Hello,

We make rotary latches for roadside cabinets and vehicle lockers. More and more of our customers want to open them electrically, so we need a small sealed push actuator to sell alongside the latch. We expect to sell 50,000 a year.

On an "extend" command it pushes the latch's trigger 7 mm against 13 N. It then stays out with no power until a "retract" command. The trigger has its own return spring and follows the plunger home. Our controllers hold each command for one second and then drop it, so each movement must finish in that time. A jammed latch must not damage the actuator during one command.

The supply is 12 V DC within 10%, and the actuator may draw 0.6 A at most, even when jammed. Our harness needs a 2 x 3 way receptacle of the 3 mm Micro-Fit pattern: way 1 ground, way 2 retract, way 3 extend, the last two at +12 V when commanded. Please allow at least 50 mm of free lead in 22 AWG wire. The harness protects the plug; the body must meet IP67 and work at up to 60 °C.

The actuator bolts by either side to a tab on the latch bracket. The two bolts are 15 mm apart, in line with the push, and the push line runs 12.9 mm above them. At rest the trigger is 14.1 mm ahead of the front bolt. The tab is 20 mm long, centred on the bolts, and ends 9 mm below the push line. Customers use M3 or 4-40 bolts, or drive M4 thread-forming screws straight into the body.

With the plunger in, and without its lead, it must fit a space 80 mm long, 36 mm high and 18 mm wide. It should weigh under 40 g, because some lockers have thin doors.

We are aiming for a factory cost of 8 euros, tested and with its plug.

Regards,
Product manager, access hardware

**Design reasoning**

**1. What a one-second command asks for**

The useful work is small: 13 N x 7 mm = 91 mJ. Three other needs decide the layout: holding without power, finishing within a second at 10.8 V, and fitting an 18 mm width. A jam is the worst load, because the motor then pushes with all it has until the command ends.

**2. Staying out with no current**

- *Solenoid.* With an 8 mm core and a 7 mm gap, 13 N needs about 4,500 ampere-turns. A 4 x 40 mm winding, half filled with copper, gives about 900 at 12 V and 0.6 A. Force goes with the square, so it would push about 0.5 N. It would also need a catch to hold.
- *Motor and screw.* This holds well, but it must reverse. The harness gives two positive wires and one ground, so reversing needs a transistor bridge and a limit switch at each end.
- *Motor and end-face cam.* The motor always turns the same way. One turn lifts the plunger, holds it on a flat dwell and lets it home. This needs one changeover switch and a few small parts on a board, so the cost aim favours it.

I choose the cam, in line with motor and plunger. The gearbox and can are 24 mm long and would not fit across an 18 mm body.

**3. Seven millimetres from 60 N mm**

A catalogue N20 gear motor has a 12 x 10 mm section. At 298:1 it turns at 70 rpm and gives 60 N mm steadily and 220 N mm at stall; its gears bear 250 N mm.

The cam rises 7 mm over 190 degrees. Without friction that takes 7 / 3.32 rad = 2.1 N mm per newton; greased, I estimate 3.7. The bellows and the suction behind it add about 2.3 N at full lift, so the need is 15.3 x 3.7 = 57 N mm. A 150-degree rise would add 0.56 N mm per newton and ask for 65. A gearbox of half the ratio would give only about 30.

The idle 55 degrees at 420 degrees/s and the loaded 190 at about 315 take 0.73 s, and the motor's start about 0.02 s more. At 10.8 V I expect 0.9 s.

The nylon plunger's shoe has the helix of the rise, so it bears on a face and not a line. I estimate 3 MPa at the rated push and 10 MPa at stall. The cam is acetal, and both are greased.

**4. Keeping thrust off the gears and the plunger straight**

On the even slope of the rise, a jam pushes back with about 220 / 3.7 = 60 N. The cam passes this through a 6 mm steel shim to a bulkhead in the housing. About 12 mm² bears, at 5 MPa. The gearbox has 0.2 mm free in front and 0.3 mm behind, so it stays out of that path.

The shoe pushes 4.9 mm off the axis. Keys reaching 6.9 mm behind the piston give 13.6 mm of guidance at full lift, from their tails to the end of the nose. The side load from this offset is then about 15.3 x 4.9 / 13.6 = 5.5 N. The same keys stop the plunger from turning with the cam. The upper keyway reaches a radius of 7.95 mm, outside the 7.85 mm barrel, so a rib covers it.

**5. One switch for two resting places**

A lobe behind the cam presses a sealed changeover switch from full lift until home. Extend feeds the motor through one contact and retract through the other, so each command cuts itself off. A transistor then shorts the winding and brakes it.

The lobe presses the button 1.5 mm. The switch changes over at 0.8 ± 0.2 mm and bottoms at 2.1 mm, which leaves room for an estimated 0.35 mm of scatter. The switch is 13.3 mm long and lies across the body, in a pocket 15.6 mm wide just behind the bracket's tab.

**6. A water line past plunger, joint and wires**

A closed tube would need only one round seal at its end. But the bulkhead between motor and cam, and the groove that keeps the cam on its shaft, could not be moulded or loaded in one. Two shells parted on the axis let everything drop in from one side. The price is a long joint.

- Two silicone gaskets, 0.6 x 1.4 mm, lie in a groove 1.0 mm deep in all: 29% squeeze. The wall, 1.7 mm thick in most places, leaves 0.4 mm of land there on each side of the 0.9 mm groove.
- Their ends press on the bellows' cuff and on a grommet moulded onto the three wires. All four screws stand outside this line.
- The silicone bellows has three folds and a 0.5 mm wall. It unfolds more than it stretches.
- No screw stands near the wire exit, so the grommet seals there on one narrow bead that presses lightly.

**7. A body around the bracket's tab**

The flange is 11.4 mm thick with 3.28 mm holes, which pass M3 and 4-40 bolts and are sized for M4 thread-forming screws. One housing screw lies between these holes. Its head is sunk below the face, so either side can seat on the tab.

**8. Making it at 50,000 a year**

| Piece | Material and process | What that asks of the shape |
|---|---|---|
| Shells | PA6-GF30, injection moulded | every feature draws across the joint, so no slides |
| Cam | acetal, injection moulded | drawn along its axis, parted behind the flange |
| Plunger | PA6, injection moulded | parted through its keys, with a slide at each end |
| Bellows, gaskets | silicone, pressed and post-cured | the bellows strips off its core over the large cuff |
| Clamping rings | PP, injection moulded | plain hoops with a lead-in |
| Grommet | TPU, moulded round the wires | wires lie in the mould's parting plane |

In zinc, the shells' estimated 8 cm³ would weigh 53 g, over the whole limit. Gear motor, shim, switch, four 2.2 x 9 mm stainless screws, receptacle and contacts are bought. The board is 1 mm FR4.

**9. Assembly and service**

1. Mould the grommet onto the wires. Solder these and the motor leads to the board, then the switch.
2. Put the shim on the shaft and push the cam on until its bore's floor stops it.
3. Lay both gaskets in the base shell; add the drive, board and grommet.
4. Grease the cam and plunger and lay the plunger in.
5. Close the cover on its two dowels and drive four screws from one side.
6. Stretch the bellows over the head and push on both rings.
7. Latch the contacts in the receptacle. Test stroke, time, current and leaks.

The motor leads run through a keel under the motor, and no wire crosses a moving joint. The bellows can be changed without opening the shells, if the small ring is cut off and renewed.

**10. Check against the request**

| Target | Verdict |
|---|---|
| 7 mm stroke | met, 7.0 mm, set by the cam |
| 13 N push | to be tested; 57 of 60 N mm used |
| Hold without power | met at the nominal switch point, on the cam's flat dwell; to be tested with the earliest switch, which may stop the cam about 5 degrees before it; if it creeps back from there, the lobe must act that much later |
| Done in 1 s | to be tested; 0.75 s at 12 V, 0.9 s at 10.8 V, 0.98 s with a late switch and more friction, to be worked out again with the series diode's drop and a winding at 60 °C, and the idle angle cut if it passes 1 s; retracting takes about 0.3 s |
| Jam for one command | to be tested, above all in the last 0.6 mm of lift, where the rise flattens and a jam pushes back with more than 60 N; at the highest voltage 13.2 V x 0.33 A x 1 s = 4.4 J warms the winding about 6 K, and the stall torque, 220 x 13.2 / 12 = 242 N mm, is just below the gears' 250, without the running rotor's momentum; work out that blow, and the force near full lift on shoe and bulkhead, and strengthen what falls short |
| 0.6 A at most | met; 13.2 V / 40 ohms = 0.33 A |
| IP67, 60 °C | to be tested |
| Bolts, tab, trigger position | met with M3 and 4-40 bolts: holes 15 mm apart, 12.9 mm below the push line; tab ends 17.5 mm behind the front hole, pocket starts at 18.1; barrel reaches 7.85 mm down, tab starts at 9; plunger face 14.1 mm ahead of the front hole. Not shown for M4 screws: about 1.4 mm of plastic beside the hole must be checked against splitting, or thickened |
| 80 x 36 x 18 mm | met; 72.7 x 32.6 x 16.2 mm |
| Under 40 g | met by estimate, 30 g |
| Receptacle, 50 mm of lead | met, 3 mm pattern, 2 x 3 ways: 1 ground, 2 retract, 3 extend; 22 AWG, about 59 mm free |
| 8 euros | not costed; served by the catalogue motor, single switch, slide-free shell moulds and screws from one side |

These weak spots remain:

- The joint may open 0.24 mm at the wire exit after creep at 60 °C, which leaves (0.4 - 0.24) / 1.4 = 11% squeeze. Whether that seals is still to be tested: the silicone's own set comes off it, and if too little is left, the exit needs a screw nearby.
- Only the end of the command protects a stalled motor, so repeated commands into a jam will heat it. The buyer must say how often the controller retries.
- The plunger cannot pull; it relies on the trigger to come home.
- A stroke that is cut short must be finished by another extend command; whether the controllers can send it is still to be asked.

design.py (build123d, millimetres) builds the pieces and their assembly, and ends with product, the parts list, where each made piece names the folder of its shop programs. Its other words: bodies: what moves as one, the first standing still; joins: how the copies of a body hold; joints: a tree, each at 0 in the pose drawn; stops: copies that meet at the end of a range; couples: gears, screws, belts and cables; followers: pushed along until they touch; springs: their two ends; cables: drawn only; order: each copy with the way it comes from, and how far; show: about six seconds of the product at work; stands: false if it is held, hung or bolted down; mounted: what a wall, door or bench holds; yearly: how many are made in a year; spec: the ratings, loads, sizes and flows of such a product; drives: what moves each axis; tools: tool points with their payload; unit: two parts of one bought reducer or screw.

FILE: design.py
"""Sealed 12 V push actuator that releases a rotary latch: gear motor, end-face cam and plunger in two moulded shells."""
import functools
import math

from build123d import *


# X runs along the plunger from the front mounting hole, Z up from the plunger's axis; the shells part on Y = 0.
AXIS_Z = 21.1  # the axis above the connector's latch
STROKE = 7
REACH = 14.1  # front hole to plunger face, retracted
DRAFT = 1
WALL = 1.7  # the seal's groove and a land each side of it
EDGE, BLEND, COVE = 0.4, 0.3, 0.6  # radii of the housing's edges, of its inside corners, and round the middle block
PLAY = 0.1  # round the units in their seats
RUN = 0.15  # on the radius of sliding fits
GATE_SINK = 0.5  # the gates of cam and plunger lie so far below the faces that run, and their stubs with them

# Housing, outside; the far side mirrors the near one
BARREL_R, BARREL_REAR, FRONT = 7.85, -50.8, 4.1
TAIL_R, TAIL = 6.7, -53.3
BLOCK_REAR, BLOCK_FRONT, BLOCK_Y, BLOCK_Z = -38.7, -23.9, 7.65, 6.9
KEEL_Y, KEEL_Z = 5.7, -9.5
POCKET_REAR, POCKET_FRONT, POCKET_Y, POCKET_Z, POCKET_EDGE = -28.9, -18.1, 7.8, -18.8, 1
BAY_REAR, BAY_Y = -31.5, 5.2  # the pocket's narrower rear, where the lead is anchored
RIDGE_R, RIDGE_Y, RAMP_REAR, RAMP_FRONT = 9.9, 3.2, -21.5, -14
FLANGE_Y, FLANGE_TOP, FLANGE_Z, FLANGE_CORNER, FLANGE_HEEL = 5.7, -9.2, -16, 4.4, 2.5
MOUNT_D, MOUNT_PITCH, MOUNT_Z = 3.28, 15, -12.9  # for M3 or 4-40 bolts, or M4 thread-forming screws
RIB_T, RIB_PITCH = 1.2, 7.5
LUG_R, LUG_Y, LUG_FOOT, LUG_NECK = 2.2, 4.6, 8.7, 3.4
FRONT_LUG = (FRONT - LUG_R, 11.6)
MIDDLE_LUG = (BLOCK_FRONT - LUG_R, 9.3)
REAR_LUG = (-56.4, KEEL_Z + LUG_R)
FLANGE_SCREW = (-MOUNT_PITCH / 2, MOUNT_Z)
MOUNT_HOLES = [(0, MOUNT_Z), (-MOUNT_PITCH, MOUNT_Z)]
LUGS = [FRONT_LUG, MIDDLE_LUG, REAR_LUG]
NOSE_END, NOSE_R, NOSE_SEAT_R, NOSE_SEAT_END = 6.7, 7, 6.8, 5.5  # seat and bead for the bellows

# Screws: thread-forming, with the pan head of ISO 7049 ST2.2
SCREW_D, SCREW_L, SCREW_PITCH, HEAD_D, HEAD_H = 2.2, 9, 0.8, 4, 1.6
CROSS_L, CROSS_W, CROSS_DEPTH = 2.2, 0.55, 1
CLEAR_D, PILOT_D, SINK_D, SINK_Y = 2.4, 1.75, 4.2, 3.8
SCREWS = [*LUGS, FLANGE_SCREW]
LEAD_IN = 0.3

# Gear motor, N20 class, with its tags cropped to clear the tail
MOTOR_W, MOTOR_H, GEARBOX_L, CAN_L, CAN_WALL, TAG_L, TAG_Y = 12, 10, 9, 15, 0.5, 2, 4
SHAFT_D, SHAFT_FLAT, SHAFT_L, BOSS_D, BOSS_H = 3, 2.5, 10, 4, 0.8
ROTOR_D, ROTOR_SHAFT_D, RATIO, WINDING_OHMS = 7, 1, 298, 40
# The winding turns at 21000 rpm and stalls at 0.3 A with 1.5 mN m, half of which passes the gears; they bear 0.25 N m.
RPM, RATED_TORQUE, STALL_TORQUE = 70, 0.06, 0.22  # at the output shaft; N m
PUSH, STALL_PUSH = 13, 60  # N on the trigger; the greased cam takes 3.7 N mm a newton, and the bellows with the suction behind it 2.3 N more at full lift
MOTOR_X, BULKHEAD_T = -25.1, 1.1
MOTOR_GAP, END_PLAY = 0.2, 0.3  # in front of the gearbox and behind it, so that only the shim takes the thrust
BULKHEAD_FRONT = MOTOR_X + MOTOR_GAP + BULKHEAD_T
SHIM_D, SHIM_T = 6, 0.5  # DIN 988, 3 x 6 x 0.5
SHIM_LEAD_IN = BULKHEAD_FRONT - MOTOR_X - BOSS_H + RUN  # catches the shim wherever it lies between the gearbox's boss and the cam

# Cam and the plunger's shoe
CAM_R, TRACK_R, HUB_R, CAM_WEB, CAM_DRAFT = 6, 3.8, 2.6, 1.6, 0.6
CAM_REAR, SHAFT_END = BULKHEAD_FRONT + SHIM_T, MOTOR_X + SHAFT_L
DRUM_REAR, TRACK_LOW, HUB_END = -18.5, -14.4, SHAFT_END + 1
RIM_R, RIM_T, RIM_GROOVE_R = 6.55, 1.1, 6.8  # the flange that keeps the cam on its shaft
RISE_START, RISE, FALL, LOW_DWELL = 32, 190, 36, 45  # degrees of the cam, from home; the rest of the turn is the top dwell
KNEE_R, CREST_R = 4, 2.5  # where the track meets its top dwell, and where it leaves it
SHOE_HEEL, SHOE_KNEE, SHOE_TOE, SHOE_HALF = -30, -4, 34, 40  # degrees from the key: a land from heel to knee, then the rise's own helix
HEEL_R, SHOE_KNEE_R, TOE_R, SHOE_INSIDE = 2, 3, 1, 3.6
# The switch changes over at 240 degrees, where the top dwell begins, and back at 350, just after the fall; the braked motor runs on 4 to 10 more.
LOBE_LOW_R, LOBE_R, LOBE_FROM, LOBE_TO, LOBE_RAMP, LOBE_CORNER = 2.7, 4.55, -85, 0, 44, 1.5
HOLD = 245
PRESS, GRIP_L = 0.05, 1.2  # the D bore slips on the shaft and is tight only over its last length: 25 N seats it, and the flat carries the torque

# Plunger
HEAD_R, HEAD_T = 5.5, 1.5
NECK_R, NECK_L, COLLAR_R, COLLAR_L = 4.5, 1.1, 5, 0.8  # seat of the front cuff
STEM_R, CORE_R, PISTON_R, PISTON_T = 4, 2.5, CAM_R, 1.9
KEY_W, KEY_Z = 3, 7.8
OVERRUN = 0.5  # left free at each end of the cam's lift
PISTON_FRONT = FRONT - WALL - STROKE - OVERRUN
PISTON_REAR = PISTON_FRONT - PISTON_T

# Bellows and rings
SKIN, FOLD_PITCH, FOLD_FIRST, FOLD_ROOT_R = 0.5, 1.8, 7.2, 4.4  # wall and depth of the folds
SQUEEZE = 0.2  # of the cuffs and the grommet
LARGE_RING_R, LARGE_RING_BORE_R, LARGE_RING_X, LARGE_RING_W = 8.1, 7.4, 4.3, 0.95
SMALL_RING_R, SMALL_RING_BORE_R, SMALL_RING_W = 6.3, 5.3, 0.85  # it snaps over the head

# Lead
WIRE_D, WIRE_Z, WIRE_PITCH, MOTOR_WIRE_D = 1.4, -13.3, 1.8, 0.8

# Wire exit
WINDOW_Y, WINDOW_H, GROMMET_OUT, ANCHOR_T, ANCHOR_H = 3.3, 3, 1.5, 0.9, 4.8
BEAD_R = 0.45  # the grommet seals on one narrow bead, since no screw stands near to hold the shells against it
ROOM_Y = KEEL_Y - WALL  # inside the keel and the bay

# Switch: sealed, with a long stroke, of the D2HW pattern; heights from its foot; its pins are cropped
SWITCH_L, SWITCH_H, SWITCH_T, SWITCH_FEET, BOOT_D, BOOT_H = 13.3, 7, 5.3, 0.5, 4, 1.5
# It changes over 0.8 +-0.2 down. The lobe presses it 1.5, which leaves 0.7 past that and 0.6 to the bottom; seat, board, lobe and the cam's play stray 0.35 in all.
SWITCH_FREE, SWITCH_TRAVEL = 11.2, 2.1
BUTTON_D, BUTTON_Y, PIN_PITCH, PIN_W, PIN_T, PIN_L = 1.7, -1.5, 5.08, 0.6, 0.5, 1.8
SWITCH_X = POCKET_FRONT - WALL - RUN - SWITCH_T / 2
SWITCH_Z = WIRE_Z - WIRE_D / 2  # the board's upper face, on which the wires lie straight

# Board: it slides in on ledges, under shoulders over the switch's ends
BOARD_T, BOARD_W, BOARD_CORNER, LEDGE = 1, SWITCH_L, 0.5, 0.6
BOARD_X, BOARD_L = (POCKET_REAR + POCKET_FRONT) / 2, POCKET_FRONT - POCKET_REAR - 2 * (WALL + RUN)
TAB_REAR, TAB_W = BAY_REAR + WALL + ANCHOR_T + RUN, 2 * (ROOM_Y - RUN)  # reaches into the bay, up to the grommet
BOARD_Z = SWITCH_Z - BOARD_T  # its lower face, which carries the small parts
PIN_HOLE, MOTOR_WIRE_HOLE, PAD_L, PAD_W = 1, 0.7, 2.7, 1.3
WIRE_PAD_X, MOTOR_WIRE_X, MOTOR_WIRE_Y = TAB_REAR + 0.55 + PAD_L / 2, -26.1, 3.3
SHOULDER_Z = SWITCH_Z + SWITCH_H + RUN

# Shell joint: each shell has half of the groove, in which the seals are squeezed 29% and which they fill to 85%
GROOVE_W, GROOVE_DEPTH, SEAL_W, SEAL_H, SEAL_BEND, SEAL_PROUD = 0.9, 0.5, 0.6, 1.4, 0.7, 0.15
DOWEL_D, DOWEL_H, DOWEL_PLAY = 1.2, 1.4, 0.15
DOWELS = [(2.3, -10.4), (-54.1, REAR_LUG[1])]
CORE_W, CORE_H, CORE_DEPTH, CORE_X = 1.6, 3.4, 3.2, 3.2  # lightening of the flange, each side of its screw

# Receptacle: Micro-Fit 3.0 pattern, 2 x 3 ways
PLUG_X, PLUG_PITCH, PLUG_W, PLUG_H, PLUG_BODY, PLUG_L = -92.5, 3, 9.7, 6.6, 6.7, 12.2
SILO, CAVITY, MOUTH, PLUG_LIP, PLUG_LIP_T, LATCH_W = 2.3, 2.4, 1.3, 0.65, 0.9, 3.8
PLUG_Z = WIRE_Z - PLUG_PITCH / 2
CONTACT_X, CONTACT_L = 2.2, 9.4

BORE_R = PISTON_R + RUN
KEYWAY_Z, KEYWAY_REAR = KEY_Z + RUN, TRACK_LOW
RIM_GROOVE = (DRUM_REAR - END_PLAY, DRUM_REAR + RIM_T + MOTOR_GAP)
FLOOR_Z = POCKET_Z + WALL
SEAT_Y, SEAT_Z = MOTOR_W / 2 + PLAY, MOTOR_H / 2 + PLAY
UP, DOWN = (Align.CENTER, Align.CENTER, Align.MIN), (Align.CENTER, Align.CENTER, Align.MAX)
SIDE = Plane.XZ  # sketches on the parting plane; they extrude toward the screw heads


def polar(r, degrees):
    return r * math.cos(math.radians(degrees)), r * math.sin(math.radians(degrees))


def pad(x0, x1, z0, z1, depth, corner=0, edge=0, draft=DRAFT):
    """A drafted block that stands on the parting plane."""
    with BuildPart() as block:
        with BuildSketch(SIDE):
            with Locations(((x0 + x1) / 2, (z0 + z1) / 2)):
                Rectangle(x1 - x0, z1 - z0)
        extrude(amount=depth, taper=draft)
        rim = block.edges().group_by(Axis.Y)
        if corner and corner == edge:
            fillet(block.edges() - rim[-1], edge)
        elif corner:
            fillet(block.edges() - rim[0] - rim[-1], corner)
        if edge and corner != edge:
            fillet(block.edges().group_by(Axis.Y)[0], edge)
    return block.part


def drum(r, x0, x1, top=None, edge=0, draft=DRAFT):
    """Half a cylinder about the axis, with drafted ends and, if asked, a flat top and a round rear edge."""
    lean = math.tan(math.radians(draft)) * (r + 1)
    with BuildPart() as half:
        with BuildSketch(Plane.YZ.offset(x0 - 1)):
            Circle(r)
            split(bisect_by=Plane.YZ, keep=Keep.BOTTOM)
        extrude(amount=x1 - x0 + 2)
        with BuildSketch():
            Polygon((x0 - lean, r + 1), (x0 + lean, -r - 1), (x1 - lean, -r - 1), (x1 + lean, r + 1), align=None)
        extrude(amount=r + 1, both=True, mode=Mode.INTERSECT)
        if edge:
            fillet([e for e in half.edges() if e.geom_type != GeomType.LINE and e.center().X < x0 + 1], edge)
        if top:
            split(bisect_by=Plane((0, 0, top), z_dir=(0, -math.sin(math.radians(draft)), math.cos(math.radians(draft)))), keep=Keep.BOTTOM)
    return half.part


def lug(centre, foot, width):
    """A screw lug: a round boss on a neck that runs to the point foot."""
    x, z = centre
    with BuildPart() as boss:
        with BuildSketch(SIDE):
            with Locations(centre):
                Circle(LUG_R)
            with Locations(((x + foot[0]) / 2, (z + foot[1]) / 2)):
                Rectangle(abs(x - foot[0]) or width, abs(z - foot[1]) or width)
        extrude(amount=LUG_Y, taper=DRAFT)
        fillet(boss.edges().group_by(Axis.Y)[0], EDGE / 2)
    return boss.part


def ridge():
    """The crowned rib over the upper keyway, ramped down into the barrel at its rear."""
    with BuildPart() as rib:
        with BuildSketch(Plane.XY):
            Polygon((RAMP_REAR - 1, 0), (FRONT + 1, 0), (FRONT + 1, RIDGE_R), (RAMP_FRONT, RIDGE_R),
                    (RAMP_REAR - 1, BARREL_R - (RIDGE_R - BARREL_R) / (RAMP_FRONT - RAMP_REAR)), align=None)
        revolve(axis=Axis.X)
        add(pad(RAMP_REAR - 2, FRONT, BORE_R - 1, RIDGE_R + 1, RIDGE_Y), mode=Mode.INTERSECT)
        fillet([e for e in rib.faces().sort_by(Axis.Y)[0].edges() if e.center().Z > BARREL_R and RAMP_REAR < e.center().X < FRONT - 1], BLEND)
    return rib.part


def flange():
    """The bar with the mounting holes, and the web and three ribs that carry it under the barrel."""
    rear, top = POCKET_FRONT - 1, -BORE_R + 2
    ribs = [FRONT + 2, *(-k * RIB_PITCH for k in range(3)), rear - 2]
    with BuildPart() as bar:
        with BuildSketch(SIDE) as outline:
            with Locations(((rear + FRONT) / 2, (top + FLANGE_Z) / 2)):
                Rectangle(FRONT - rear, top - FLANGE_Z)
            heel, toe = outline.vertices().group_by(Axis.Y)[0].sort_by(Axis.X)
            fillet(toe, FLANGE_CORNER)
            fillet(outline.vertices().sort_by_distance(heel)[0], FLANGE_HEEL)
        extrude(amount=FLANGE_Y, taper=DRAFT)
        for front, back in zip(ribs, ribs[1:]):
            window = pad(back + RIB_T / 2, front - RIB_T / 2, FLANGE_TOP, 0, FLANGE_Y - RIDGE_Y + 0.5, EDGE, EDGE)
            add(mirror(window, SIDE.offset(FLANGE_Y / 2 + 0.25), mode=Mode.PRIVATE), mode=Mode.SUBTRACT)
        face = bar.faces().sort_by(Axis.Y)[0]
        fillet([e for e in face.edges() if e.center().Z < top - 0.5 and e.center().X > rear + 0.2], BLEND)
    return bar.part


def barrel():
    """The barrel with the middle block and its lug blended into it; behind the lug its top is flat."""
    lean = math.radians(DRAFT)
    with BuildPart() as body:
        add(drum(BARREL_R, BARREL_REAR, FRONT, edge=BLEND))
        add(pad(BLOCK_REAR, BLOCK_FRONT, -BLOCK_Z, BLOCK_Z, BLOCK_Y, EDGE, EDGE))
        fillet([body.edges().sort_by_distance((BLOCK_FRONT, *polar(BARREL_R, angle)))[0] for angle in (135, 225)], COVE)
        with Locations(Plane((MIDDLE_LUG[0], 0, BLOCK_Z), x_dir=(1, 0, 0), z_dir=(0, -math.sin(lean), math.cos(lean)))):
            Box(-BARREL_REAR, 3 * BLOCK_Y, BARREL_R, align=(Align.MAX, Align.CENTER, Align.MIN), mode=Mode.SUBTRACT)
        add(lug(MIDDLE_LUG, (MIDDLE_LUG[0], BLOCK_Z - 1), LUG_NECK))
        fillet(body.edges().sort_by_distance((MIDDLE_LUG[0], -LUG_Y, BLOCK_Z))[0], EDGE)
    return body.part


@functools.cache
def skin():
    """The outside of one shell, solid."""
    with BuildPart() as body:
        add(barrel())
        add(drum(TAIL_R, TAIL, BARREL_REAR + 1, edge=EDGE))
        add(pad(TAIL, POCKET_REAR + 1, KEEL_Z, 0, KEEL_Y, EDGE, EDGE))
        with BuildPart() as pocket:
            add(pad(POCKET_REAR, POCKET_FRONT, POCKET_Z, 0.5, POCKET_Y))
            fillet(pocket.edges().group_by(Axis.Y)[0].sort_by(Axis.X)[-1], POCKET_EDGE)
            fillet([e for e in pocket.edges() if e.center().Y < -1 and e.center().Z < 0 and (e.center().Z < POCKET_Z + 1 or e.center().X < POCKET_REAR + 1)], EDGE)
        add(ridge())
        add(flange())
        add(lug(FRONT_LUG, (FRONT_LUG[0], LUG_FOOT), 2 * LUG_R))
        add(lug(REAR_LUG, (TAIL + 1, REAR_LUG[1]), 2 * LUG_R))
        under = -math.sqrt(BARREL_R ** 2 - KEEL_Y ** 2)
        corners = [((BARREL_REAR + BLOCK_REAR) / 2, -KEEL_Y, under), (RAMP_FRONT, -RIDGE_Y, math.sqrt(BARREL_R ** 2 - RIDGE_Y ** 2)),
                   (POCKET_FRONT, -KEEL_Y, under), (POCKET_FRONT, -FLANGE_Y, MOUNT_Z), (FRONT_LUG[0], -RIDGE_Y, LUG_FOOT)]
        for corner in corners:
            fillet(body.edges().sort_by_distance(corner)[0], BLEND)
        fillet(body.edges().sort_by_distance((FRONT, -BARREL_R, 0))[0], EDGE / 2)
        add(pad(BAY_REAR, POCKET_REAR + 1, POCKET_Z + PLAY, KEEL_Z + 1, BAY_Y, EDGE, EDGE))
        with BuildPart():  # nose
            with BuildSketch(Plane.XY):
                Polygon((FRONT - 1, 0), (NOSE_END, 0), (NOSE_END - 0.2, NOSE_R - LEAD_IN), (NOSE_END - 0.5, NOSE_R), (NOSE_SEAT_END + LEAD_IN, NOSE_R),
                        (NOSE_SEAT_END, NOSE_SEAT_R), (FRONT - 1, NOSE_SEAT_R), align=None)
            revolve(axis=Axis.X)
            split(bisect_by=SIDE)
    return body.part


def seal_lines():
    """The middle of the walls at the shell joint: one line over the motor and one under the pocket, each from the bellows' cuff to the grommet."""
    out = WALL / 2
    nose_x, nose_z, front_x = (FRONT + NOSE_SEAT_END) / 2, NOSE_SEAT_R - WALL, FRONT - out
    key_z, bore_z, motor_z = KEYWAY_Z + out, BORE_R + out, BLOCK_Z - out
    step_x, tail_x, bay_x, wall_x = BULKHEAD_FRONT - out, TAIL + out, BAY_REAR + out, POCKET_FRONT - out
    window = WINDOW_H / 2 - SEAL_PROUD
    nose = [(nose_x, NOSE_SEAT_R + SEAL_PROUD), (nose_x, nose_z), (front_x, nose_z), (front_x, key_z)]
    upper = [*nose, (KEYWAY_REAR, key_z), (RAMP_REAR, bore_z), (step_x, bore_z), (step_x - bore_z + motor_z, motor_z), (BARREL_REAR + WALL, motor_z),
             (tail_x, TAIL_R - out), (tail_x, KEEL_Z + out), (bay_x, KEEL_Z + out), (bay_x, WIRE_Z + window)]
    lower = [*((x, -z) for x, z in nose), (wall_x, -key_z), (wall_x, FLOOR_Z - out), (bay_x, FLOOR_Z - out), (bay_x, WIRE_Z - window)]
    lines = []
    for points in (upper, lower):
        with BuildLine(SIDE) as line:
            FilletPolyline(*points, radius=SEAL_BEND)
        lines.append(line.wire())
    return lines


def across(line):
    """The plane square to a seal's line at its start."""
    return Plane(line @ 0, x_dir=(0, 1, 0), z_dir=line % 0)


@functools.cache
def room():
    """What one shell hides: the seats of motor, cam, plunger, board and grommet."""
    gearbox_rear, bulkhead_rear = MOTOR_X - GEARBOX_L - END_PLAY, MOTOR_X + MOTOR_GAP
    can_rear = gearbox_rear - CAN_L - PLAY
    pocket_rear, pocket_front, pocket_y = POCKET_REAR + WALL - PLAY, POCKET_FRONT - WALL, BOARD_W / 2 + RUN  # with room for the switch's float on its pins
    with BuildPart() as hollow:
        add(drum(SEAT_Y, can_rear, gearbox_rear + 1, top=SEAT_Z + PLAY))  # motor can
        add(drum(TAIL_R - WALL, TAIL + WALL, can_rear + 1))  # its tags
        add(pad(gearbox_rear, bulkhead_rear, -SEAT_Z - PLAY, SEAT_Z + PLAY, SEAT_Y, draft=DRAFT / 2))  # gearbox
        add(pad(BLOCK_REAR + WALL, gearbox_rear - RIB_T, -SEAT_Z - PLAY, SEAT_Z + PLAY, SEAT_Y + PLAY, EDGE))  # corners of the block
        add(pad(TAIL + WALL, pocket_rear + 1, KEEL_Z + WALL, 0, ROOM_Y, EDGE))  # way of the motor leads
        add(drum((BOSS_D + PLAY) / 2, MOTOR_X - 1, BULKHEAD_FRONT + 1))  # the bulkhead centres the gearbox by its boss
        add(pad(MOTOR_X - 2, bulkhead_rear + RUN, -SEAT_Z, SEAT_Z, 2 * LEAD_IN, draft=20))  # lead-in for the gearbox
        add(pad(BULKHEAD_FRONT - SHIM_LEAD_IN, CAM_REAR + 2, -SHIM_D / 2 - 1, SHIM_D / 2 + 1, 1, draft=40))  # and for the shim
        add(drum(BORE_R, BULKHEAD_FRONT - PLAY / 4, FRONT - WALL, draft=DRAFT / 2))  # the cam's journal and the piston's guide
        add(drum(RIM_GROOVE_R, *RIM_GROOVE, draft=DRAFT / 2))  # groove for the cam's flange
        add(drum(STEM_R + RUN, FRONT - WALL - 1, NOSE_END + 1))  # the stem's guide
        add(pad(KEYWAY_REAR, FRONT - WALL, -KEYWAY_Z, KEYWAY_Z, KEY_W / 2 + RUN, draft=DRAFT / 2))  # keyways
        add(pad(pocket_rear, pocket_front, BOARD_Z - PLAY / 2, SHOULDER_Z + PLAY / 2, pocket_y, draft=DRAFT / 2))  # board and switch
        add(pad(pocket_rear + LEDGE, pocket_front - LEDGE, FLOOR_Z, BOARD_Z + 1, pocket_y, draft=DRAFT / 2))  # under them, between the ledges
        for x, y, way in ((pocket_front, 0, -1), (pocket_rear, PLAY - ROOM_Y, 1)):
            with BuildSketch(Plane.YZ.offset(x + way * PLAY / 2)):
                Polygon((y, BOARD_Z - PLAY - LEAD_IN), (y, BOARD_Z + PLAY), (y - 1.2, BOARD_Z + PLAY), align=None)
            extrude(amount=1, dir=(way, 0, 0))  # the ledges' lead-ins
        with BuildSketch(Plane.XY.offset(BOARD_Z - PLAY - LEAD_IN)):
            with Locations((pocket_rear, -ROOM_Y)):
                RegularPolygon(BOARD_CORNER, 4)
        extrude(amount=BOARD_T + 2 * (PLAY + LEAD_IN))  # a chamfer that clears the routed round beside the board's tab
        add(pad(pocket_rear, pocket_front, SHOULDER_Z - 2, -SEAT_Z + PLAY, ROOM_Y, draft=DRAFT / 2))  # the switch's boot, between the shoulders
        add(pad(BULKHEAD_FRONT - PLAY / 4, pocket_front, SHOULDER_Z, 0, ROOM_Y, draft=DRAFT / 2))  # from there up to the lobe
        add(pad(BAY_REAR + WALL, pocket_rear + 1, FLOOR_Z, KEEL_Z + WALL + 1, ROOM_Y, draft=DRAFT / 2))  # the wire bay
        with BuildSketch(Plane.YZ.offset(BAY_REAR - 1)):
            with Locations((0, WIRE_Z)):
                SlotOverall(2 * WINDOW_Y, WINDOW_H)
        extrude(amount=WALL + 2)  # the grommet's window
        for side in (-1, 1):
            x = FLANGE_SCREW[0] + side * CORE_X
            add(pad(x - CORE_W / 2, x + CORE_W / 2, MOUNT_Z - CORE_H / 2, MOUNT_Z + CORE_H / 2, CORE_DEPTH, EDGE))
    return hollow.part


@functools.cache
def shell():
    """What both shells have in common."""
    with BuildPart() as half:
        add(skin())
        add(room(), mode=Mode.SUBTRACT)
        with BuildSketch(SIDE):
            with Locations(*MOUNT_HOLES):
                Circle(MOUNT_D / 2)
        extrude(amount=FLANGE_Y, mode=Mode.SUBTRACT)
        for line in seal_lines():
            with BuildSketch(across(line)):
                Rectangle(2 * GROOVE_DEPTH, GROOVE_W)
            sweep(path=line, mode=Mode.SUBTRACT)  # the seal's groove, with a land on both sides
    return half.part


def make_cover_shell():
    with BuildPart() as cover:
        add(shell())
        with BuildSketch(SIDE):
            with Locations(*SCREWS):
                Circle(CLEAR_D / 2)
        extrude(amount=FLANGE_Y, mode=Mode.SUBTRACT)
        with BuildSketch(SIDE.offset(SINK_Y)):
            with Locations(FLANGE_SCREW):
                Circle(SINK_D / 2)
        extrude(amount=FLANGE_Y, mode=Mode.SUBTRACT)
        with BuildSketch(SIDE):
            with Locations(*DOWELS):
                Circle(DOWEL_D / 2)
        extrude(amount=-DOWEL_H)  # two dowels line up the bores' halves
        chamfer(cover.edges().group_by(Axis.Y)[-1], LEAD_IN)
    return cover.part


def make_base_shell():
    with BuildPart() as base:
        add(shell())
        mirror(about=SIDE, mode=Mode.REPLACE)
        with BuildSketch(SIDE):
            with Locations(*SCREWS):
                Circle(PILOT_D / 2)
        extrude(amount=-FLANGE_Y, mode=Mode.SUBTRACT)  # pilot holes
        with Locations(*[Location((x, 0, z), (-90, 0, 0)) for x, z in SCREWS]):
            Cone(PILOT_D / 2 + LEAD_IN, PILOT_D / 2, LEAD_IN, align=UP, mode=Mode.SUBTRACT)
        with BuildSketch(SIDE):
            with Locations(*DOWELS):
                Circle((DOWEL_D + DOWEL_PLAY) / 2)
        extrude(amount=-DOWEL_H - LEAD_IN, mode=Mode.SUBTRACT)  # for the cover's dowels
    return base.part


def joint_seal(line):
    """A moulded and post-cured gasket of oval section, tall and soft so that it follows the shells between the screws. Its bends keep it upright;
    its ends press on the bellows' cuff and on the grommet's bead."""
    with BuildPart() as seal:
        with BuildSketch(across(line)):
            SlotOverall(SEAL_H, SEAL_W)
        sweep(path=line)
    return seal.part


def make_upper_joint_seal():
    return joint_seal(seal_lines()[0])


def make_lower_joint_seal():
    return joint_seal(seal_lines()[1])


# The round pieces are built about Z, with z as the product's X and y upward.

def face_cam(corners, radii, way):
    """What is cut away, toward way along Z, to leave a cam face. Its corners are (degrees after the key, lift), rounded on the track's middle circle.
    Every line across the face is a radius, so that track and shoe touch over their whole width."""
    middle, count = (CAM_R + TRACK_R) / 2, 16
    with BuildLine() as unrolled:
        FilletPolyline(*[(math.radians(angle) * middle, TRACK_LOW + lift) for angle, lift in corners], radius=radii)
    cutters = []
    for edge in unrolled.edges():
        points = [edge @ (k / count) for k in range(count + 1)]
        rails = [Edge.make_spline([(*polar(r, 90 - math.degrees(p.X / middle)), p.Y) for p in points], parameters=list(range(count + 1))) for r in (HUB_R + 0.5, CAM_R + 1)]
        cutters.append(Solid.extrude(Face.make_surface_from_curves(*rails), (0, 0, way * 2 * STROKE)))
    return cutters


def cam_bore():
    """The blind bore for the 3 mm D shaft; its floor stops on the shaft's end and sets the cam's place."""
    with BuildPart() as bore:
        for play, end in ((PRESS, SHAFT_END - GRIP_L), (-PRESS, SHAFT_END)):
            with BuildSketch(Plane.XY.offset(CAM_REAR)):
                Circle((SHAFT_D + play) / 2)
                with Locations((0, SHAFT_FLAT - SHAFT_D / 2 + play / 2)):
                    Rectangle(SHAFT_D, SHAFT_D, align=(Align.CENTER, Align.MIN), mode=Mode.SUBTRACT)
            extrude(amount=end - CAM_REAR)
        with Locations((0, 0, CAM_REAR)):
            Cone(SHAFT_D / 2 + LEAD_IN, SHAFT_D / 2 - 2 * LEAD_IN, 3 * LEAD_IN, align=UP)
    return bore.part


def make_cam():
    """A flanged drum whose end face lifts the plunger once a turn, behind it the lobe for the switch."""
    top, lean = TRACK_LOW + STROKE + LEAD_IN, math.tan(math.radians(CAM_DRAFT))
    rise_foot, fall_foot = RISE_START + SHOE_KNEE, 360 + RISE_START - LOW_DWELL + SHOE_HEEL
    track = [(0, 0), (rise_foot, 0), (rise_foot + RISE, STROKE), (fall_foot - FALL, STROKE), (fall_foot, 0), (360, 0)]
    rim, floor = DRUM_REAR + RIM_T, DRUM_REAR + CAM_WEB
    with BuildPart() as cam:
        with BuildSketch(Plane.XZ) as section:
            Polygon((0, DRUM_REAR), (RIM_R, DRUM_REAR), (RIM_R - lean * RIM_T, rim), (CAM_R, rim), (CAM_R - lean * (top - rim), top), (TRACK_R, top),
                    (TRACK_R - lean * (top - floor), floor), (HUB_R, floor), (HUB_R - lean * (HUB_END - floor), HUB_END), (0, HUB_END), align=None)
            fillet(section.vertices().group_by(Axis.Y)[2], EDGE)
        revolve(axis=Axis.Z)
        with Locations((0, GATE_SINK - RIM_R, DRUM_REAR)):
            Box(2 * RIM_R, 2 * GATE_SINK, RIM_T, align=(Align.CENTER, Align.MAX, Align.MIN), mode=Mode.SUBTRACT)  # flat for the gate
        for cutter in face_cam(track, [SHOE_KNEE_R + PLAY, KNEE_R, CREST_R, HEEL_R + PLAY], 1):
            add(cutter, mode=Mode.SUBTRACT)
        with BuildSketch(Plane.XY.offset(DRUM_REAR)) as lobe:
            with BuildLine():
                start, end = LOBE_FROM - LOBE_RAMP, LOBE_TO + LOBE_RAMP
                CenterArc((0, 0), LOBE_R, LOBE_FROM, LOBE_TO - LOBE_FROM)
                Line(polar(LOBE_R, LOBE_TO), polar(LOBE_LOW_R, end))
                CenterArc((0, 0), LOBE_LOW_R, end, 360 + start - end)
                Line(polar(LOBE_LOW_R, start), polar(LOBE_R, LOBE_FROM))
            make_face()
            fillet(lobe.vertices().sort_by_distance((0, 0, 0))[-2:], LOBE_CORNER)
        extrude(amount=CAM_REAR - DRUM_REAR, taper=CAM_DRAFT)  # the lobe that works the switch
        add(cam_bore(), mode=Mode.SUBTRACT)
    return cam.part


def shoe():
    """The cam's follower: 6 mm2 of it lie on the rise, at 3 MPa under the rated push, and its round heel lets the crest go."""
    toe, end = (SHOE_TOE - SHOE_KNEE) * STROKE / RISE, SHOE_HALF + 5
    sole = [(-end, (SHOE_HEEL + end) * STROKE / FALL), (SHOE_HEEL, 0), (SHOE_KNEE, 0), (SHOE_TOE, toe), (end, toe + (end - SHOE_TOE) * STROKE / FALL)]
    with BuildPart() as leg:
        with BuildSketch(Plane.XY.offset(TRACK_LOW - LEAD_IN)):
            Circle(CAM_R - PLAY)
            Polygon((0, 0), polar(2 * CAM_R, 90 - SHOE_HALF), polar(2 * CAM_R, 90 + SHOE_HALF), align=None, mode=Mode.INTERSECT)
            Rectangle(2 * CAM_R, 2 * SHOE_INSIDE, mode=Mode.SUBTRACT)
        extrude(amount=PISTON_REAR - TRACK_LOW + 2 * LEAD_IN)
        for cutter in face_cam(sole, [HEEL_R, SHOE_KNEE_R, TOE_R], -1):
            add(cutter, mode=Mode.SUBTRACT)
    return leg.part


def plunger_core():
    """The hollow of the plunger's stem."""
    depth = REACH - HEAD_T - 0.4 - PISTON_REAR
    with BuildPart() as core:
        with Locations((0, 0, PISTON_REAR)):
            Cone(CORE_R, CORE_R - depth * math.tan(math.radians(CAM_DRAFT)), depth, align=UP)
        fillet(core.edges().sort_by(Axis.Z)[-1], EDGE)
    return core.part


def make_plunger():
    """Head, seat for the front cuff, hollow stem, and a keyed piston that stops behind the front wall. It is nylon, to run on the acetal cam."""
    neck, key_rear = REACH - HEAD_T - NECK_L, KEYWAY_REAR + OVERRUN
    with BuildPart() as plunger:
        with BuildSketch(Plane.XZ) as section:
            Polygon((0, PISTON_REAR), (CORE_R, PISTON_REAR), (PISTON_R - LEAD_IN, PISTON_REAR + 0.1), (PISTON_R, PISTON_REAR + LEAD_IN), (PISTON_R, PISTON_FRONT - LEAD_IN),
                    (PISTON_R - LEAD_IN, PISTON_FRONT - 0.1), (STEM_R, PISTON_FRONT), (STEM_R, neck - COLLAR_L - 0.1), (COLLAR_R, neck - COLLAR_L), (COLLAR_R, neck),
                    (NECK_R, neck), (NECK_R, neck + NECK_L), (HEAD_R, neck + NECK_L), (HEAD_R, REACH), (0, REACH), align=None)
            fillet([v for v in section.vertices() if abs(v.X - STEM_R) < 0.01], BLEND)
        revolve(axis=Axis.Z)
        fillet(plunger.edges().sort_by(Axis.Z)[-1], 0.15)
        add(shoe())
        for side, inner in ((1, CAM_R - 1), (-1, CAM_R + 2 * RUN)):  # two keys; the upper one backs the shoe
            with BuildSketch(Plane.XZ.offset(-side * inner)):
                with Locations((0, (key_rear + PISTON_FRONT) / 2)):
                    Rectangle(KEY_W, PISTON_FRONT - key_rear - KEY_W)
                with Locations((0, key_rear + KEY_W / 2)):
                    Circle(KEY_W / 2)
            extrude(amount=-side * (KEY_Z - inner))
        with Locations((0, 0, PISTON_FRONT - PISTON_T / 2)):
            Box(KEY_W, 2 * KEY_Z, PISTON_T)
        with Locations((PISTON_R, 0, PISTON_FRONT - PISTON_T / 2)):
            Box(2 * GATE_SINK, PISTON_R, 2 * PISTON_T, mode=Mode.SUBTRACT)  # flat for the gate, on the side that the cam's drag unloads
        add(plunger_core(), mode=Mode.SUBTRACT)
    return plunger.part


def bellows_faces():
    """The bellows' half section, and that of the room inside it."""
    bend = FOLD_PITCH / 4  # radius of the wall's middle at crests and roots
    outer, inner = bend + SKIN / 2, bend - SKIN / 2
    crest, root = BARREL_R - outer, FOLD_ROOT_R + outer
    rear, front, neck = FRONT + PLAY, REACH - HEAD_T, REACH - HEAD_T - NECK_L
    seat, cuff = NOSE_SEAT_R - SQUEEZE, LARGE_RING_BORE_R
    ring_end, last = LARGE_RING_X + LARGE_RING_W, FOLD_FIRST + 2 * FOLD_PITCH

    def folds(at_crest, at_root):
        with BuildLine() as line:
            CenterArc((crest, FOLD_FIRST), at_crest, 0, 90)
            for k in range(2):
                x = FOLD_FIRST + k * FOLD_PITCH
                Line((crest, x + at_crest), (root, x + at_crest))
                CenterArc((root, x + FOLD_PITCH / 2), at_root, 90, 180)
                Line((root, x + FOLD_PITCH - at_crest), (crest, x + FOLD_PITCH - at_crest))
                CenterArc((crest, x + FOLD_PITCH), at_crest, -90, 180)
        return line.line

    with BuildSketch() as whole:
        with BuildLine():
            Polyline((BARREL_R, FOLD_FIRST), (BARREL_R, ring_end), (cuff, ring_end), (cuff, rear), (0, rear), (0, front),
                     (SMALL_RING_BORE_R, front), (SMALL_RING_BORE_R, last + outer), (crest, last + outer))
            add(folds(outer, inner))
        make_face()
    with BuildSketch() as inside:
        with BuildLine():
            Polyline((crest + inner, FOLD_FIRST), (NOSE_R + LEAD_IN, NOSE_SEAT_END + LEAD_IN), (seat, NOSE_SEAT_END), (seat, rear), (0, rear), (0, front),
                     (NECK_R - SQUEEZE, front), (NECK_R - SQUEEZE, neck), (COLLAR_R, neck), (COLLAR_R, last + inner), (crest, last + inner))
            add(folds(inner, outer))
        make_face()
    return whole.sketch, inside.sketch


def make_bellows():
    whole, inside = bellows_faces()
    with BuildPart() as bellows:
        with BuildSketch(Plane.XZ):
            add(whole)
            add(inside, mode=Mode.SUBTRACT)
        revolve(axis=Axis.Z)
    return bellows.part


def ring(r, bore_r, width, lead_in):
    """A clamping ring; its rear edge leads it over the cuff."""
    with BuildPart() as hoop:
        with BuildSketch():
            Circle(r)
            Circle(bore_r, mode=Mode.SUBTRACT)
        extrude(amount=width)
        chamfer(hoop.faces().sort_by(Axis.Z)[0].inner_wires()[0].edges(), lead_in)
        fillet(hoop.edges().filter_by(GeomType.CIRCLE).group_by(SortBy.RADIUS)[-1], 0.1)
    return hoop.part


def make_large_ring():
    return ring(LARGE_RING_R, LARGE_RING_BORE_R, LARGE_RING_W, LEAD_IN / 2)


def make_small_ring():
    return ring(SMALL_RING_R, SMALL_RING_BORE_R, SMALL_RING_W, LEAD_IN)


def make_grommet():
    """Moulded onto the three PVC wires, to which it bonds over 54 mm2. Its bead seals in the window, and its anchor takes a pull on the lead
    into the bay's wall, ahead of the solder joints; z = 0 is that wall's inner face."""
    with BuildPart() as grommet:
        with BuildSketch():
            SlotOverall(2 * (WINDOW_Y - PLAY), WINDOW_H - 2 * PLAY)
        extrude(amount=-WALL - GROMMET_OUT)
        chamfer(grommet.edges().group_by(Axis.Z)[0], LEAD_IN)
        with BuildSketch(Plane.XY.offset(-WALL / 2), mode=Mode.PRIVATE) as middle:
            SlotOverall(2 * (WINDOW_Y + SQUEEZE - BEAD_R), WINDOW_H + 2 * (SQUEEZE - BEAD_R))
        line = middle.sketch.wire()
        with BuildSketch(Plane(line @ 0, x_dir=(0, 0, 1), z_dir=line % 0)):
            Circle(BEAD_R)
        sweep(path=line)  # the bead, in line with the ends of the joint seals
        with BuildSketch():
            RectangleRounded(TAB_W, ANCHOR_H, 1)
        extrude(amount=ANCHOR_T)
        with GridLocations(WIRE_PITCH, 0, 3, 1):
            Hole(WIRE_D / 2)
    return grommet.part


# The board's z = 0 is its switch side; x runs along the product, y toward the screw heads.
BOARD_PINS = [(SWITCH_X - BOARD_X, k * PIN_PITCH) for k in (1, 0, -1)]  # common, normally open, normally closed
BOARD_WIRES = [(WIRE_PAD_X - BOARD_X, k * WIRE_PITCH) for k in (1, 0, -1)]  # ground, retract, extend
BOARD_MOTOR = [(MOTOR_WIRE_X - BOARD_X, k * MOTOR_WIRE_Y) for k in (-1, 1)]  # plus, minus


def board_outline():
    with BuildSketch() as outline:
        Rectangle(BOARD_L, BOARD_W)
        Rectangle(BOARD_X - TAB_REAR, TAB_W, align=(Align.MAX, Align.CENTER))
        fillet(outline.vertices(), BOARD_CORNER)
    return outline.sketch


def make_board():
    with BuildPart() as board:
        with BuildSketch():
            add(board_outline())
            for places, d in ((BOARD_PINS, PIN_HOLE), (BOARD_MOTOR, MOTOR_WIRE_HOLE)):
                with Locations(*places):
                    Circle(d / 2, mode=Mode.SUBTRACT)
        extrude(amount=BOARD_T)
    return board.part


# Bought pieces

def make_screw():
    with BuildPart() as screw:
        Cylinder(HEAD_D / 2, HEAD_H, align=UP)
        fillet(screw.edges().sort_by(Axis.Z)[-1], HEAD_H / 2.5)
        Cylinder(SCREW_D / 2, SCREW_L, align=DOWN)
        chamfer(screw.edges().sort_by(Axis.Z)[0], LEAD_IN)
        with Locations((0, 0, HEAD_H)):
            Box(CROSS_L, CROSS_W, CROSS_DEPTH, align=DOWN, mode=Mode.SUBTRACT)
            Box(CROSS_W, CROSS_L, CROSS_DEPTH, align=DOWN, mode=Mode.SUBTRACT)
    return screw.part


def make_thrust_shim():
    with BuildPart() as shim:
        Cylinder(SHIM_D / 2, SHIM_T, align=UP)
        Hole(SHAFT_D / 2 + 0.03)
    return shim.part


def can_section(inset):
    with BuildSketch() as section:
        Circle(MOTOR_W / 2 - inset)
        Rectangle(MOTOR_W, MOTOR_H - 2 * inset, mode=Mode.INTERSECT)
    return section.sketch


def make_motor_can():
    """Steel can with its two magnets, brush cap and tags; z = 0 is the gearbox's front."""
    end = -GEARBOX_L - CAN_L
    with BuildPart() as can:
        with BuildSketch(Plane.XY.offset(-GEARBOX_L)):
            add(can_section(0))
        extrude(amount=-CAN_L)
        with BuildSketch(Plane.XY.offset(-GEARBOX_L - 1)):
            add(can_section(CAN_WALL))
        extrude(amount=-CAN_L + 2.5, mode=Mode.SUBTRACT)
        with BuildSketch(Plane.XY.offset(-GEARBOX_L - 2)):
            add(can_section(CAN_WALL / 2))
            Circle(ROTOR_D / 2 + 0.3, mode=Mode.SUBTRACT)
            Rectangle(4, MOTOR_H, mode=Mode.SUBTRACT)
        extrude(amount=-8)  # magnets
        with Locations((0, 0, end)):
            Cylinder(2.5, 1, align=DOWN)  # rear bush
            with GridLocations(2 * TAG_Y, 0, 2, 1):
                Box(0.4, 1.8, TAG_L, align=DOWN)
        Hole(ROTOR_SHAFT_D / 2 + 0.02)
    return can.part


def make_motor_rotor():
    with BuildPart() as rotor:
        with Locations((0, 0, -GEARBOX_L + 3.7)):
            Cylinder(ROTOR_SHAFT_D / 2, CAN_L + 4.5, align=DOWN)
            Cylinder(1, 2.5, align=DOWN)  # pinion
        with BuildSketch(Plane.XY.offset(-GEARBOX_L - 2)):
            Circle(ROTOR_D / 2)
            with PolarLocations(ROTOR_D / 2, 3):
                Rectangle(3, 0.9, mode=Mode.SUBTRACT)
        extrude(amount=-8)  # three-pole armature
        with Locations((0, 0, -GEARBOX_L - 10)):
            Cylinder(1.2, 3, align=DOWN)  # commutator
    return rotor.part


def make_gearbox():
    """Three plates on two posts, with the middle gears on two pins."""
    with BuildPart() as box:
        for z, thick in ((0, 1), (-4.4, 0.7), (-GEARBOX_L + 0.8, 0.8)):
            with Locations((0, 0, z)):
                Box(MOTOR_W, MOTOR_H, thick, align=DOWN)
        with Locations((4.8, -3.8), (-4.8, 3.8)):
            Cylinder(1, GEARBOX_L, align=DOWN)
        with Locations((3.3, 1.4), (-3.3, -1.4)):
            Cylinder(0.5, GEARBOX_L, align=DOWN)
        for x, y, z, r, thick in ((3.3, 1.4, -6.8, 2.5, 0.6), (-3.3, -1.4, -6, 2.4, 0.6), (3.3, 1.4, -5.3, 2.4, 0.5), (-3.3, -1.4, -3.4, 2, 0.8), (-3.3, -1.4, -1.3, 0.9, 2.2)):
            with Locations((x, y, z)):
                Cylinder(r, thick, align=DOWN)
        Cylinder(BOSS_D / 2, BOSS_H, align=UP)
        Cylinder(SHAFT_D / 2 + 0.03, 2.2, mode=Mode.SUBTRACT)
        with Locations((0, 0, -GEARBOX_L), (0, 0, -5.2)):
            Cylinder(1.05, 1, align=UP, mode=Mode.SUBTRACT)
    return box.part


def make_output_shaft():
    with BuildPart() as shaft:
        with Locations((0, 0, -4.3)):
            Cylinder(SHAFT_D / 2, SHAFT_L + 4.3, align=UP)
            Cylinder(1, 0.8, align=DOWN)
        chamfer(shaft.edges().sort_by(Axis.Z)[-1], LEAD_IN)
        with Locations((0, SHAFT_FLAT - SHAFT_D / 2, BOSS_H + 0.2)):
            Box(SHAFT_D, SHAFT_D, SHAFT_L, align=(Align.CENTER, Align.MIN, Align.MIN), mode=Mode.SUBTRACT)
        with Locations((0, 0, -1.1)):
            Cylinder(2.6, 1.8, align=DOWN)  # last gear
    return shaft.part


def make_switch_case():
    """It stands on z = 0, its length along y; a rubber boot seals the button."""
    with BuildPart() as case:
        Box(SWITCH_T, SWITCH_L, SWITCH_H, align=UP)
        chamfer(case.edges().filter_by(Axis.X).group_by(Axis.Z)[-1], 0.4)  # leads it under the shoulders
        Box(SWITCH_T, SWITCH_L - 1.4, SWITCH_FEET, align=UP, mode=Mode.SUBTRACT)
        with Locations((0, BUTTON_Y, SWITCH_H)):
            Cone(BOOT_D / 2, BUTTON_D / 2 + 0.5, BOOT_H, align=UP)
            Cylinder(BUTTON_D / 2 + 0.05, 2 * (SWITCH_TRAVEL + 1), mode=Mode.SUBTRACT)  # the button's guide
    return case.part


def make_switch_button():
    with BuildPart() as button:
        with Locations((0, BUTTON_Y, SWITCH_FREE - BUTTON_D / 2)):
            Sphere(BUTTON_D / 2)
            Cylinder(BUTTON_D / 2, SWITCH_FREE - BUTTON_D / 2 - SWITCH_H + 1, align=DOWN)
    return button.part


def make_switch_pins():
    with BuildPart() as pins:
        with Locations((0, 0, SWITCH_FEET)):
            with GridLocations(0, PIN_PITCH, 1, 3):
                Box(PIN_W, PIN_T, PIN_L + SWITCH_FEET, align=DOWN)
    return pins.part


def make_receptacle():
    """z = 0 is the face where the wires enter; the six silos point to -z and the latch lies at -y."""
    low = -PLUG_H / 2
    tip = -AXIS_Z - PLUG_Z
    with BuildPart() as plug:
        Box(PLUG_W, PLUG_H, PLUG_BODY, align=DOWN)
        with BuildSketch():
            Rectangle(PLUG_W, PLUG_H + 2 * PLUG_LIP)
            with Locations((0, low - PLUG_LIP)):
                Rectangle(LATCH_W + 1.6, 2 * PLUG_LIP, mode=Mode.SUBTRACT)
        extrude(amount=-PLUG_LIP_T)  # finger lips
        with BuildSketch(Plane.XY.offset(-PLUG_BODY)) as silos:
            with GridLocations(PLUG_PITCH, PLUG_PITCH, 3, 2):
                Rectangle(SILO, SILO)
            keyed = [(-PLUG_PITCH, -PLUG_PITCH / 2), (0, PLUG_PITCH / 2), (PLUG_PITCH, -PLUG_PITCH / 2)]
            chamfer([v for v in silos.vertices() for x, y in keyed if abs(v.X - x) < PLUG_PITCH / 2 and 0 < v.Y - y < PLUG_PITCH / 2], 0.55)
        extrude(amount=PLUG_BODY - PLUG_L)
        with Locations((-PLUG_PITCH, -low, 0)):
            Box(0.5, 0.6, PLUG_BODY, align=DOWN)  # rib that marks way 1
        with BuildSketch(Plane.YZ):
            Polygon((low - 0.7, -PLUG_LIP_T), (tip, -PLUG_LIP_T), (tip, -1.6), (low - 1.7, -2.6), (low - 1.7, -PLUG_L + 0.8), (low - 1.2, -PLUG_L + 0.3), (low - 0.3, -PLUG_L + 1.3),
                    (low - 0.3, -PLUG_L + 1.8), (low - 0.9, -PLUG_L + 1.8), (low - 0.9, -PLUG_BODY), (low, -PLUG_BODY), (low, -PLUG_BODY + 0.8), (low - 0.9, -PLUG_BODY + 0.8), align=None)
        extrude(amount=LATCH_W / 2, both=True)  # rocking latch
        with GridLocations(PLUG_PITCH, PLUG_PITCH, 3, 2):
            Box(CAVITY, CAVITY, PLUG_BODY - 1.3, align=DOWN, mode=Mode.SUBTRACT)
            Box(MOUTH, MOUTH, PLUG_L, align=DOWN, mode=Mode.SUBTRACT)
    return plug.part


def make_contact():
    """Female crimp contact: insulation grip, wire crimp and socket."""
    with BuildPart() as contact:
        Box(CAVITY - 0.4, CAVITY - 0.4, 1.4, align=DOWN)
        Box(MOUTH, MOUTH, CONTACT_L, align=DOWN)
        with Locations((0, 0, -1.4)):
            Box(CAVITY - 0.6, CAVITY - 0.6, PLUG_BODY - 2.7 - CONTACT_X, align=DOWN)
        Cylinder(WIRE_D / 2, 2.4, align=DOWN, mode=Mode.SUBTRACT)
        with Locations((0, 0, -CONTACT_L)):
            Box(0.7, 0.7, 4.5, align=UP, mode=Mode.SUBTRACT)
    return contact.part


def at(x, y=0, z=0):
    """A point of the product, from the front hole and the axis."""
    return [x, y, z + AXIS_Z]


def along(x, y=0, z=0):
    """The place of a piece whose z runs along the plunger."""
    return Location(Plane(at(x, y, z), x_dir=(0, 1, 0), z_dir=(1, 0, 0)))

if __name__ == "__main__":
    housing, switch = Location(at(0)), Location(at(SWITCH_X, 0, SWITCH_Z))
    screw, contact = make_screw(), make_contact()
    assembly = Compound(children=[
        housing * make_base_shell(),  # Base shell-1
        housing * make_cover_shell(),  # Cover shell-1
        housing * make_upper_joint_seal(),  # Upper joint seal-1
        housing * make_lower_joint_seal(),  # Lower joint seal-1
        *[Location(at(x, -y, z), (90, 0, 0)) * screw for (x, z), y in zip(SCREWS, (LUG_Y, LUG_Y, LUG_Y, SINK_Y))],  # Screw
        along(MOTOR_X) * make_motor_can(),  # Motor can-1
        along(MOTOR_X) * make_motor_rotor(),  # Motor rotor-1
        along(MOTOR_X) * make_gearbox(),  # Gearbox-1
        along(MOTOR_X) * make_output_shaft(),  # Output shaft-1
        along(BULKHEAD_FRONT) * make_thrust_shim(),  # Thrust shim-1
        along(0) * make_cam(),  # Cam-1
        along(0) * make_plunger(),  # Plunger-1
        along(0) * make_bellows(),  # Bellows-1
        along(LARGE_RING_X) * make_large_ring(),  # Large ring-1
        along(REACH - HEAD_T - SMALL_RING_W) * make_small_ring(),  # Small ring-1
        Location(at(BOARD_X, 0, SWITCH_Z), (180, 0, 0)) * make_board(),  # Board-1
        switch * make_switch_case(),  # Switch case-1
        switch * make_switch_button(),  # Switch button-1
        switch * make_switch_pins(),  # Switch pins-1
        along(BAY_REAR + WALL, 0, WIRE_Z) * make_grommet(),  # Grommet-1
        along(PLUG_X, 0, PLUG_Z) * make_receptacle(),  # Receptacle-1
        *[along(PLUG_X - CONTACT_X, k * PLUG_PITCH, WIRE_Z) * contact for k in (-1, 0, 1)],  # Contact
    ])


def lead(k, colour):
    """One wire of the lead, from its crimp contact straight through the grommet onto its pad on the board."""
    points = [(PLUG_X - CONTACT_X - 2, PLUG_PITCH), (PLUG_X + 0.5, PLUG_PITCH), (PLUG_X + 9, WIRE_D), (BAY_REAR - 7, WIRE_D),
              (BAY_REAR - GROMMET_OUT - 0.5, WIRE_PITCH), (WIRE_PAD_X, WIRE_PITCH)]
    return {"d": WIRE_D, "finish": colour, "through": [["housing", at(x, k * y, WIRE_Z), [1, 0, 0]] for x, y in points]}


def motor_lead(side, colour):
    """From the board up into the keel, along it, and up to the motor's tag."""
    bend, tag_x, keel_z, y = 2.6, MOTOR_X - GEARBOX_L - CAN_L - TAG_L / 2 - 0.4, -6.7, side * MOTOR_WIRE_Y
    points = [(at(MOTOR_WIRE_X, y, SWITCH_Z), [0, 0, 1]), (at(MOTOR_WIRE_X, y, keel_z - bend), [0, 0, 1]),
              (at(MOTOR_WIRE_X - bend, y, keel_z), [-1, 0, 0]), (at(tag_x + bend, y, keel_z), [-1, 0, 0]),
              (at(tag_x, y, keel_z + bend), [0, 0, 1]), (at(tag_x, side * (TAG_Y - 0.6), 0), [0, 0, 1])]
    return {"d": MOTOR_WIRE_D, "finish": colour, "through": [["housing", point, way] for point, way in points]}


MOTOR = "N20 gear motor with spur gearbox, 298 to 1, 12 V, 70 rpm, 0.3 A at stall"
SWITCH = "sealed long-stroke microswitch 13.3 x 7 x 5.3, changeover, 2 A 12 V, PCB"
BLACK = "#303030 plastic"
FROM_SIDE, FROM_FRONT = {"from": [0, -1, 0], "travel": 25}, {"from": [1, 0, 0], "travel": 20}

product = {
    "name": "Sealed push actuator for a rotary latch",
    "yearly": 50000,
    "pieces": {
        "Base shell": {"folder": "base_shell", "material": "PA6-GF30", "finish": BLACK},
        "Cover shell": {"folder": "cover_shell", "material": "PA6-GF30", "finish": BLACK},
        "Cam": {"folder": "cam", "material": "acetal (POM)", "finish": "white plastic"},
        "Plunger": {"folder": "plunger", "material": "PA6", "finish": BLACK},
        "Bellows": {"folder": "bellows", "material": "silicone", "finish": "black rubber"},
        "Large ring": {"folder": "large_ring", "material": "PP", "finish": "white plastic"},
        "Small ring": {"folder": "small_ring", "material": "PP", "finish": "white plastic"},
        "Grommet": {"folder": "grommet", "material": "TPU", "finish": "black rubber"},
        "Board": {"folder": "board", "material": "FR4", "finish": "green plastic"},
        "Upper joint seal": {"folder": "upper_joint_seal", "material": "silicone", "finish": "black rubber"},
        "Lower joint seal": {"folder": "lower_joint_seal", "material": "silicone", "finish": "black rubber"},
        "Screw": {"bought": "thread-forming screw for plastics 2.2 x 9, pan head, cross recess, A2", "material": "stainless steel 304", "finish": "stainless steel", "grams": 0.3,
                  "threads": [{"male": True, "d": SCREW_D, "pitch": -SCREW_PITCH, "from": [0, 0, 0], "to": [0, 0, -SCREW_L]}]},
        "Motor can": {"bought": MOTOR, "material": "steel", "finish": "zinc steel", "grams": 4},
        "Motor rotor": {"bought": MOTOR, "material": "steel", "finish": "copper", "grams": 1.8},
        "Gearbox": {"bought": MOTOR, "material": "brass", "finish": "brass", "grams": 3.2},
        "Output shaft": {"bought": MOTOR, "material": "steel", "finish": "steel", "grams": 1},
        "Thrust shim": {"bought": "shim ring 3 x 6 x 0.5, steel, DIN 988", "material": "steel", "finish": "steel", "grams": 0.08},
        "Switch case": {"bought": SWITCH, "material": "pbt", "finish": "black plastic", "grams": 0.6},
        "Switch button": {"bought": SWITCH, "material": "pbt", "finish": "red plastic", "grams": 0.01},
        "Switch pins": {"bought": SWITCH, "material": "brass", "finish": "silver-plated", "grams": 0.02},
        "Receptacle": {"bought": "Micro-Fit 3.0 plug-in connector, receptacle 2 x 3 ways with crimp contacts, 5 A", "material": "PA6", "finish": BLACK, "grams": 0.6},
        "Contact": {"bought": "Micro-Fit 3.0 plug-in connector, receptacle 2 x 3 ways with crimp contacts, 5 A", "material": "phosphor bronze", "finish": "tin", "grams": 0.08},
    },
    "bodies": {"housing": ["Base shell-1"], "rotor": ["Motor rotor-1"], "cam": ["Output shaft-1", "Cam-1"], "plunger": ["Plunger-1", "Small ring-1"], "button": ["Switch button-1"]},
    "joins": [["Cam-1", "Output shaft-1", "press"], ["Switch pins-1", "Board-1", "solder"], ["Small ring-1", "Plunger-1", "snap"]],
    "joints": [
        {"name": "cam", "type": "hinge", "on": "housing", "moves": "cam", "at": at(MOTOR_X), "axis": [1, 0, 0]},
        {"name": "rotor", "type": "hinge", "on": "housing", "moves": "rotor", "at": at(MOTOR_X - GEARBOX_L), "axis": [1, 0, 0]},
        {"name": "push", "type": "slide", "on": "housing", "moves": "plunger", "at": at(FRONT), "axis": [1, 0, 0], "range": [0, STROKE + OVERRUN]},
        {"name": "switch", "type": "slide", "on": "housing", "moves": "button", "at": at(SWITCH_X, BUTTON_Y, SWITCH_Z + SWITCH_FREE), "axis": [0, 0, -1], "range": [0, SWITCH_TRAVEL]},
    ],
    "stops": [{"joint": "push", "at": STROKE + OVERRUN, "between": ["Plunger-1", "Base shell-1"]}],
    "couples": [{"follows": "rotor", "drive": "cam", "ratio": -RATIO, "between": ["Motor rotor-1", "Output shaft-1"], "unit": True}],
    # The actuator only pushes, and is sold without a return spring: the latch's trigger, outside this product, keeps the plunger on the cam
    "followers": [{"joint": "push", "between": ["Plunger-1", "Cam-1"], "toward": -1},
                  {"joint": "switch", "between": ["Switch button-1", "Cam-1"], "toward": -1}],
    # The bellows is a seal that stretches with the plunger, not a spring
    "springs": [{"copy": "Bellows-1", "from": ["housing", at(FRONT + PLAY)], "to": ["plunger", at(REACH - HEAD_T)]}],
    "drives": [{"joint": "cam", "by": ["Motor can-1", "Output shaft-1"], "rated": RATED_TORQUE, "peak": STALL_TORQUE, "speed": 6 * RPM, "brake": False}],
    "tools": [{"on": "Plunger-1", "at": at(REACH), "payload_kg": PUSH / 10}],  # the load is the trigger's push along the axis, not a weight
    # Supply: 12 V DC within 10% from the host through the receptacle, 1 A available. Lead, switch and board bear the 0.6 A that the product may draw; this motor stalls at 0.3 A.
    # A command lasts 1 s, and the host stops the drive by dropping it: that is all the stall protection that this actuator is sold with, and a stall so long warms the winding 5 K.
    # Extending against 13 N takes 0.75 s at 12 V and 0.9 s at 10.8 V. A cycle is never reversed: a stroke that was cut short is finished by another extend.
    # Way 1, brown, 22 AWG: ground, to J1.1 and on to the motor's minus (J2.2, black lead).
    # Way 2, red, 22 AWG: retract, to J1.2 and the switch's normally open contact.
    # Way 3, orange, 22 AWG: extend, to J1.3 and the switch's normally closed contact.
    # The switch's common (2 A) feeds the motor's plus (J2.1, red lead) through a 1 A diode, wired to turn the cam anticlockwise as seen from the plunger.
    # The lobe presses the switch from the top dwell to the low one, so that each command cuts itself off.
    # A transistor on the board then shorts the winding and stops the rotor with a time constant of 16 ms. There is no holding brake or encoder.
    "cables": [lead(-1, "#9a5a2c plastic"), lead(0, "#c82828 plastic"), lead(1, "#f07820 plastic"), motor_lead(1, "red plastic"), motor_lead(-1, "black plastic")],
    "order": [
        {"put": ["Base shell-1"]},
        {"put": ["Upper joint seal-1", "Lower joint seal-1"], **FROM_SIDE},
        {"group": "drive", "steps": [
            {"put": ["Motor can-1", "Motor rotor-1", "Gearbox-1", "Output shaft-1"]},
            {"put": ["Thrust shim-1"], **FROM_FRONT},
            {"put": ["Cam-1"], **FROM_FRONT}]},
        {"put": ["@drive"], **FROM_SIDE},  # drive, board and grommet are wired on the bench and go in together
        {"group": "switch board", "steps": [
            {"put": ["Board-1"]},
            {"put": ["Switch case-1", "Switch button-1", "Switch pins-1"], "from": [0, 0, 1], "travel": 10}]},  # after the wires, while their pads lie open
        {"put": ["@switch board"], **FROM_SIDE},
        {"put": ["Grommet-1"], **FROM_SIDE},
        {"put": ["Plunger-1"], "path": [[STROKE + OVERRUN / 2, 0, 0], [0, -25, 0]]},  # greased, as the cam is
        {"put": ["Cover shell-1"], **FROM_SIDE},
        {"put": ["Screw-1", "Screw-2", "Screw-3", "Screw-4"], **FROM_SIDE},
        {"put": ["Bellows-1"], **FROM_FRONT},
        {"put": ["Large ring-1"], **FROM_FRONT},
        {"put": ["Small ring-1"], **FROM_FRONT},
        {"put": ["Receptacle-1", "Contact-1", "Contact-2", "Contact-3"], "from": [-1, 0, 0], "travel": 15},
    ],
    "show": [{"move": {"cam": HOLD}, "seconds": 1, "steady": True}, {"move": {"cam": HOLD}, "seconds": 1}, {"move": {"cam": 360}, "seconds": 0.5, "steady": True},
             {"move": {"cam": 360}, "seconds": 1}, {"move": {"cam": 360 + HOLD}, "seconds": 1, "steady": True}, {"move": {"cam": 360 + HOLD}, "seconds": 1},
             {"move": {"cam": 720}, "seconds": 0.5, "steady": True}],
    "stands": False,
    "mounted": ["Base shell-1", "Cover shell-1"],
    "spec": {"grams": 30,
             "volts": 12, "ip": 67,
             "work": [{"drive": "cam", "by": "motor", "out": "push", "travel": STROKE, "newtons": PUSH, "rated": 1000 * RATED_TORQUE}],
             "loads": [{"on": "Plunger-1", "newtons": STALL_PUSH, "way": [-1, 0, 0], "at": at(REACH)}]},
}
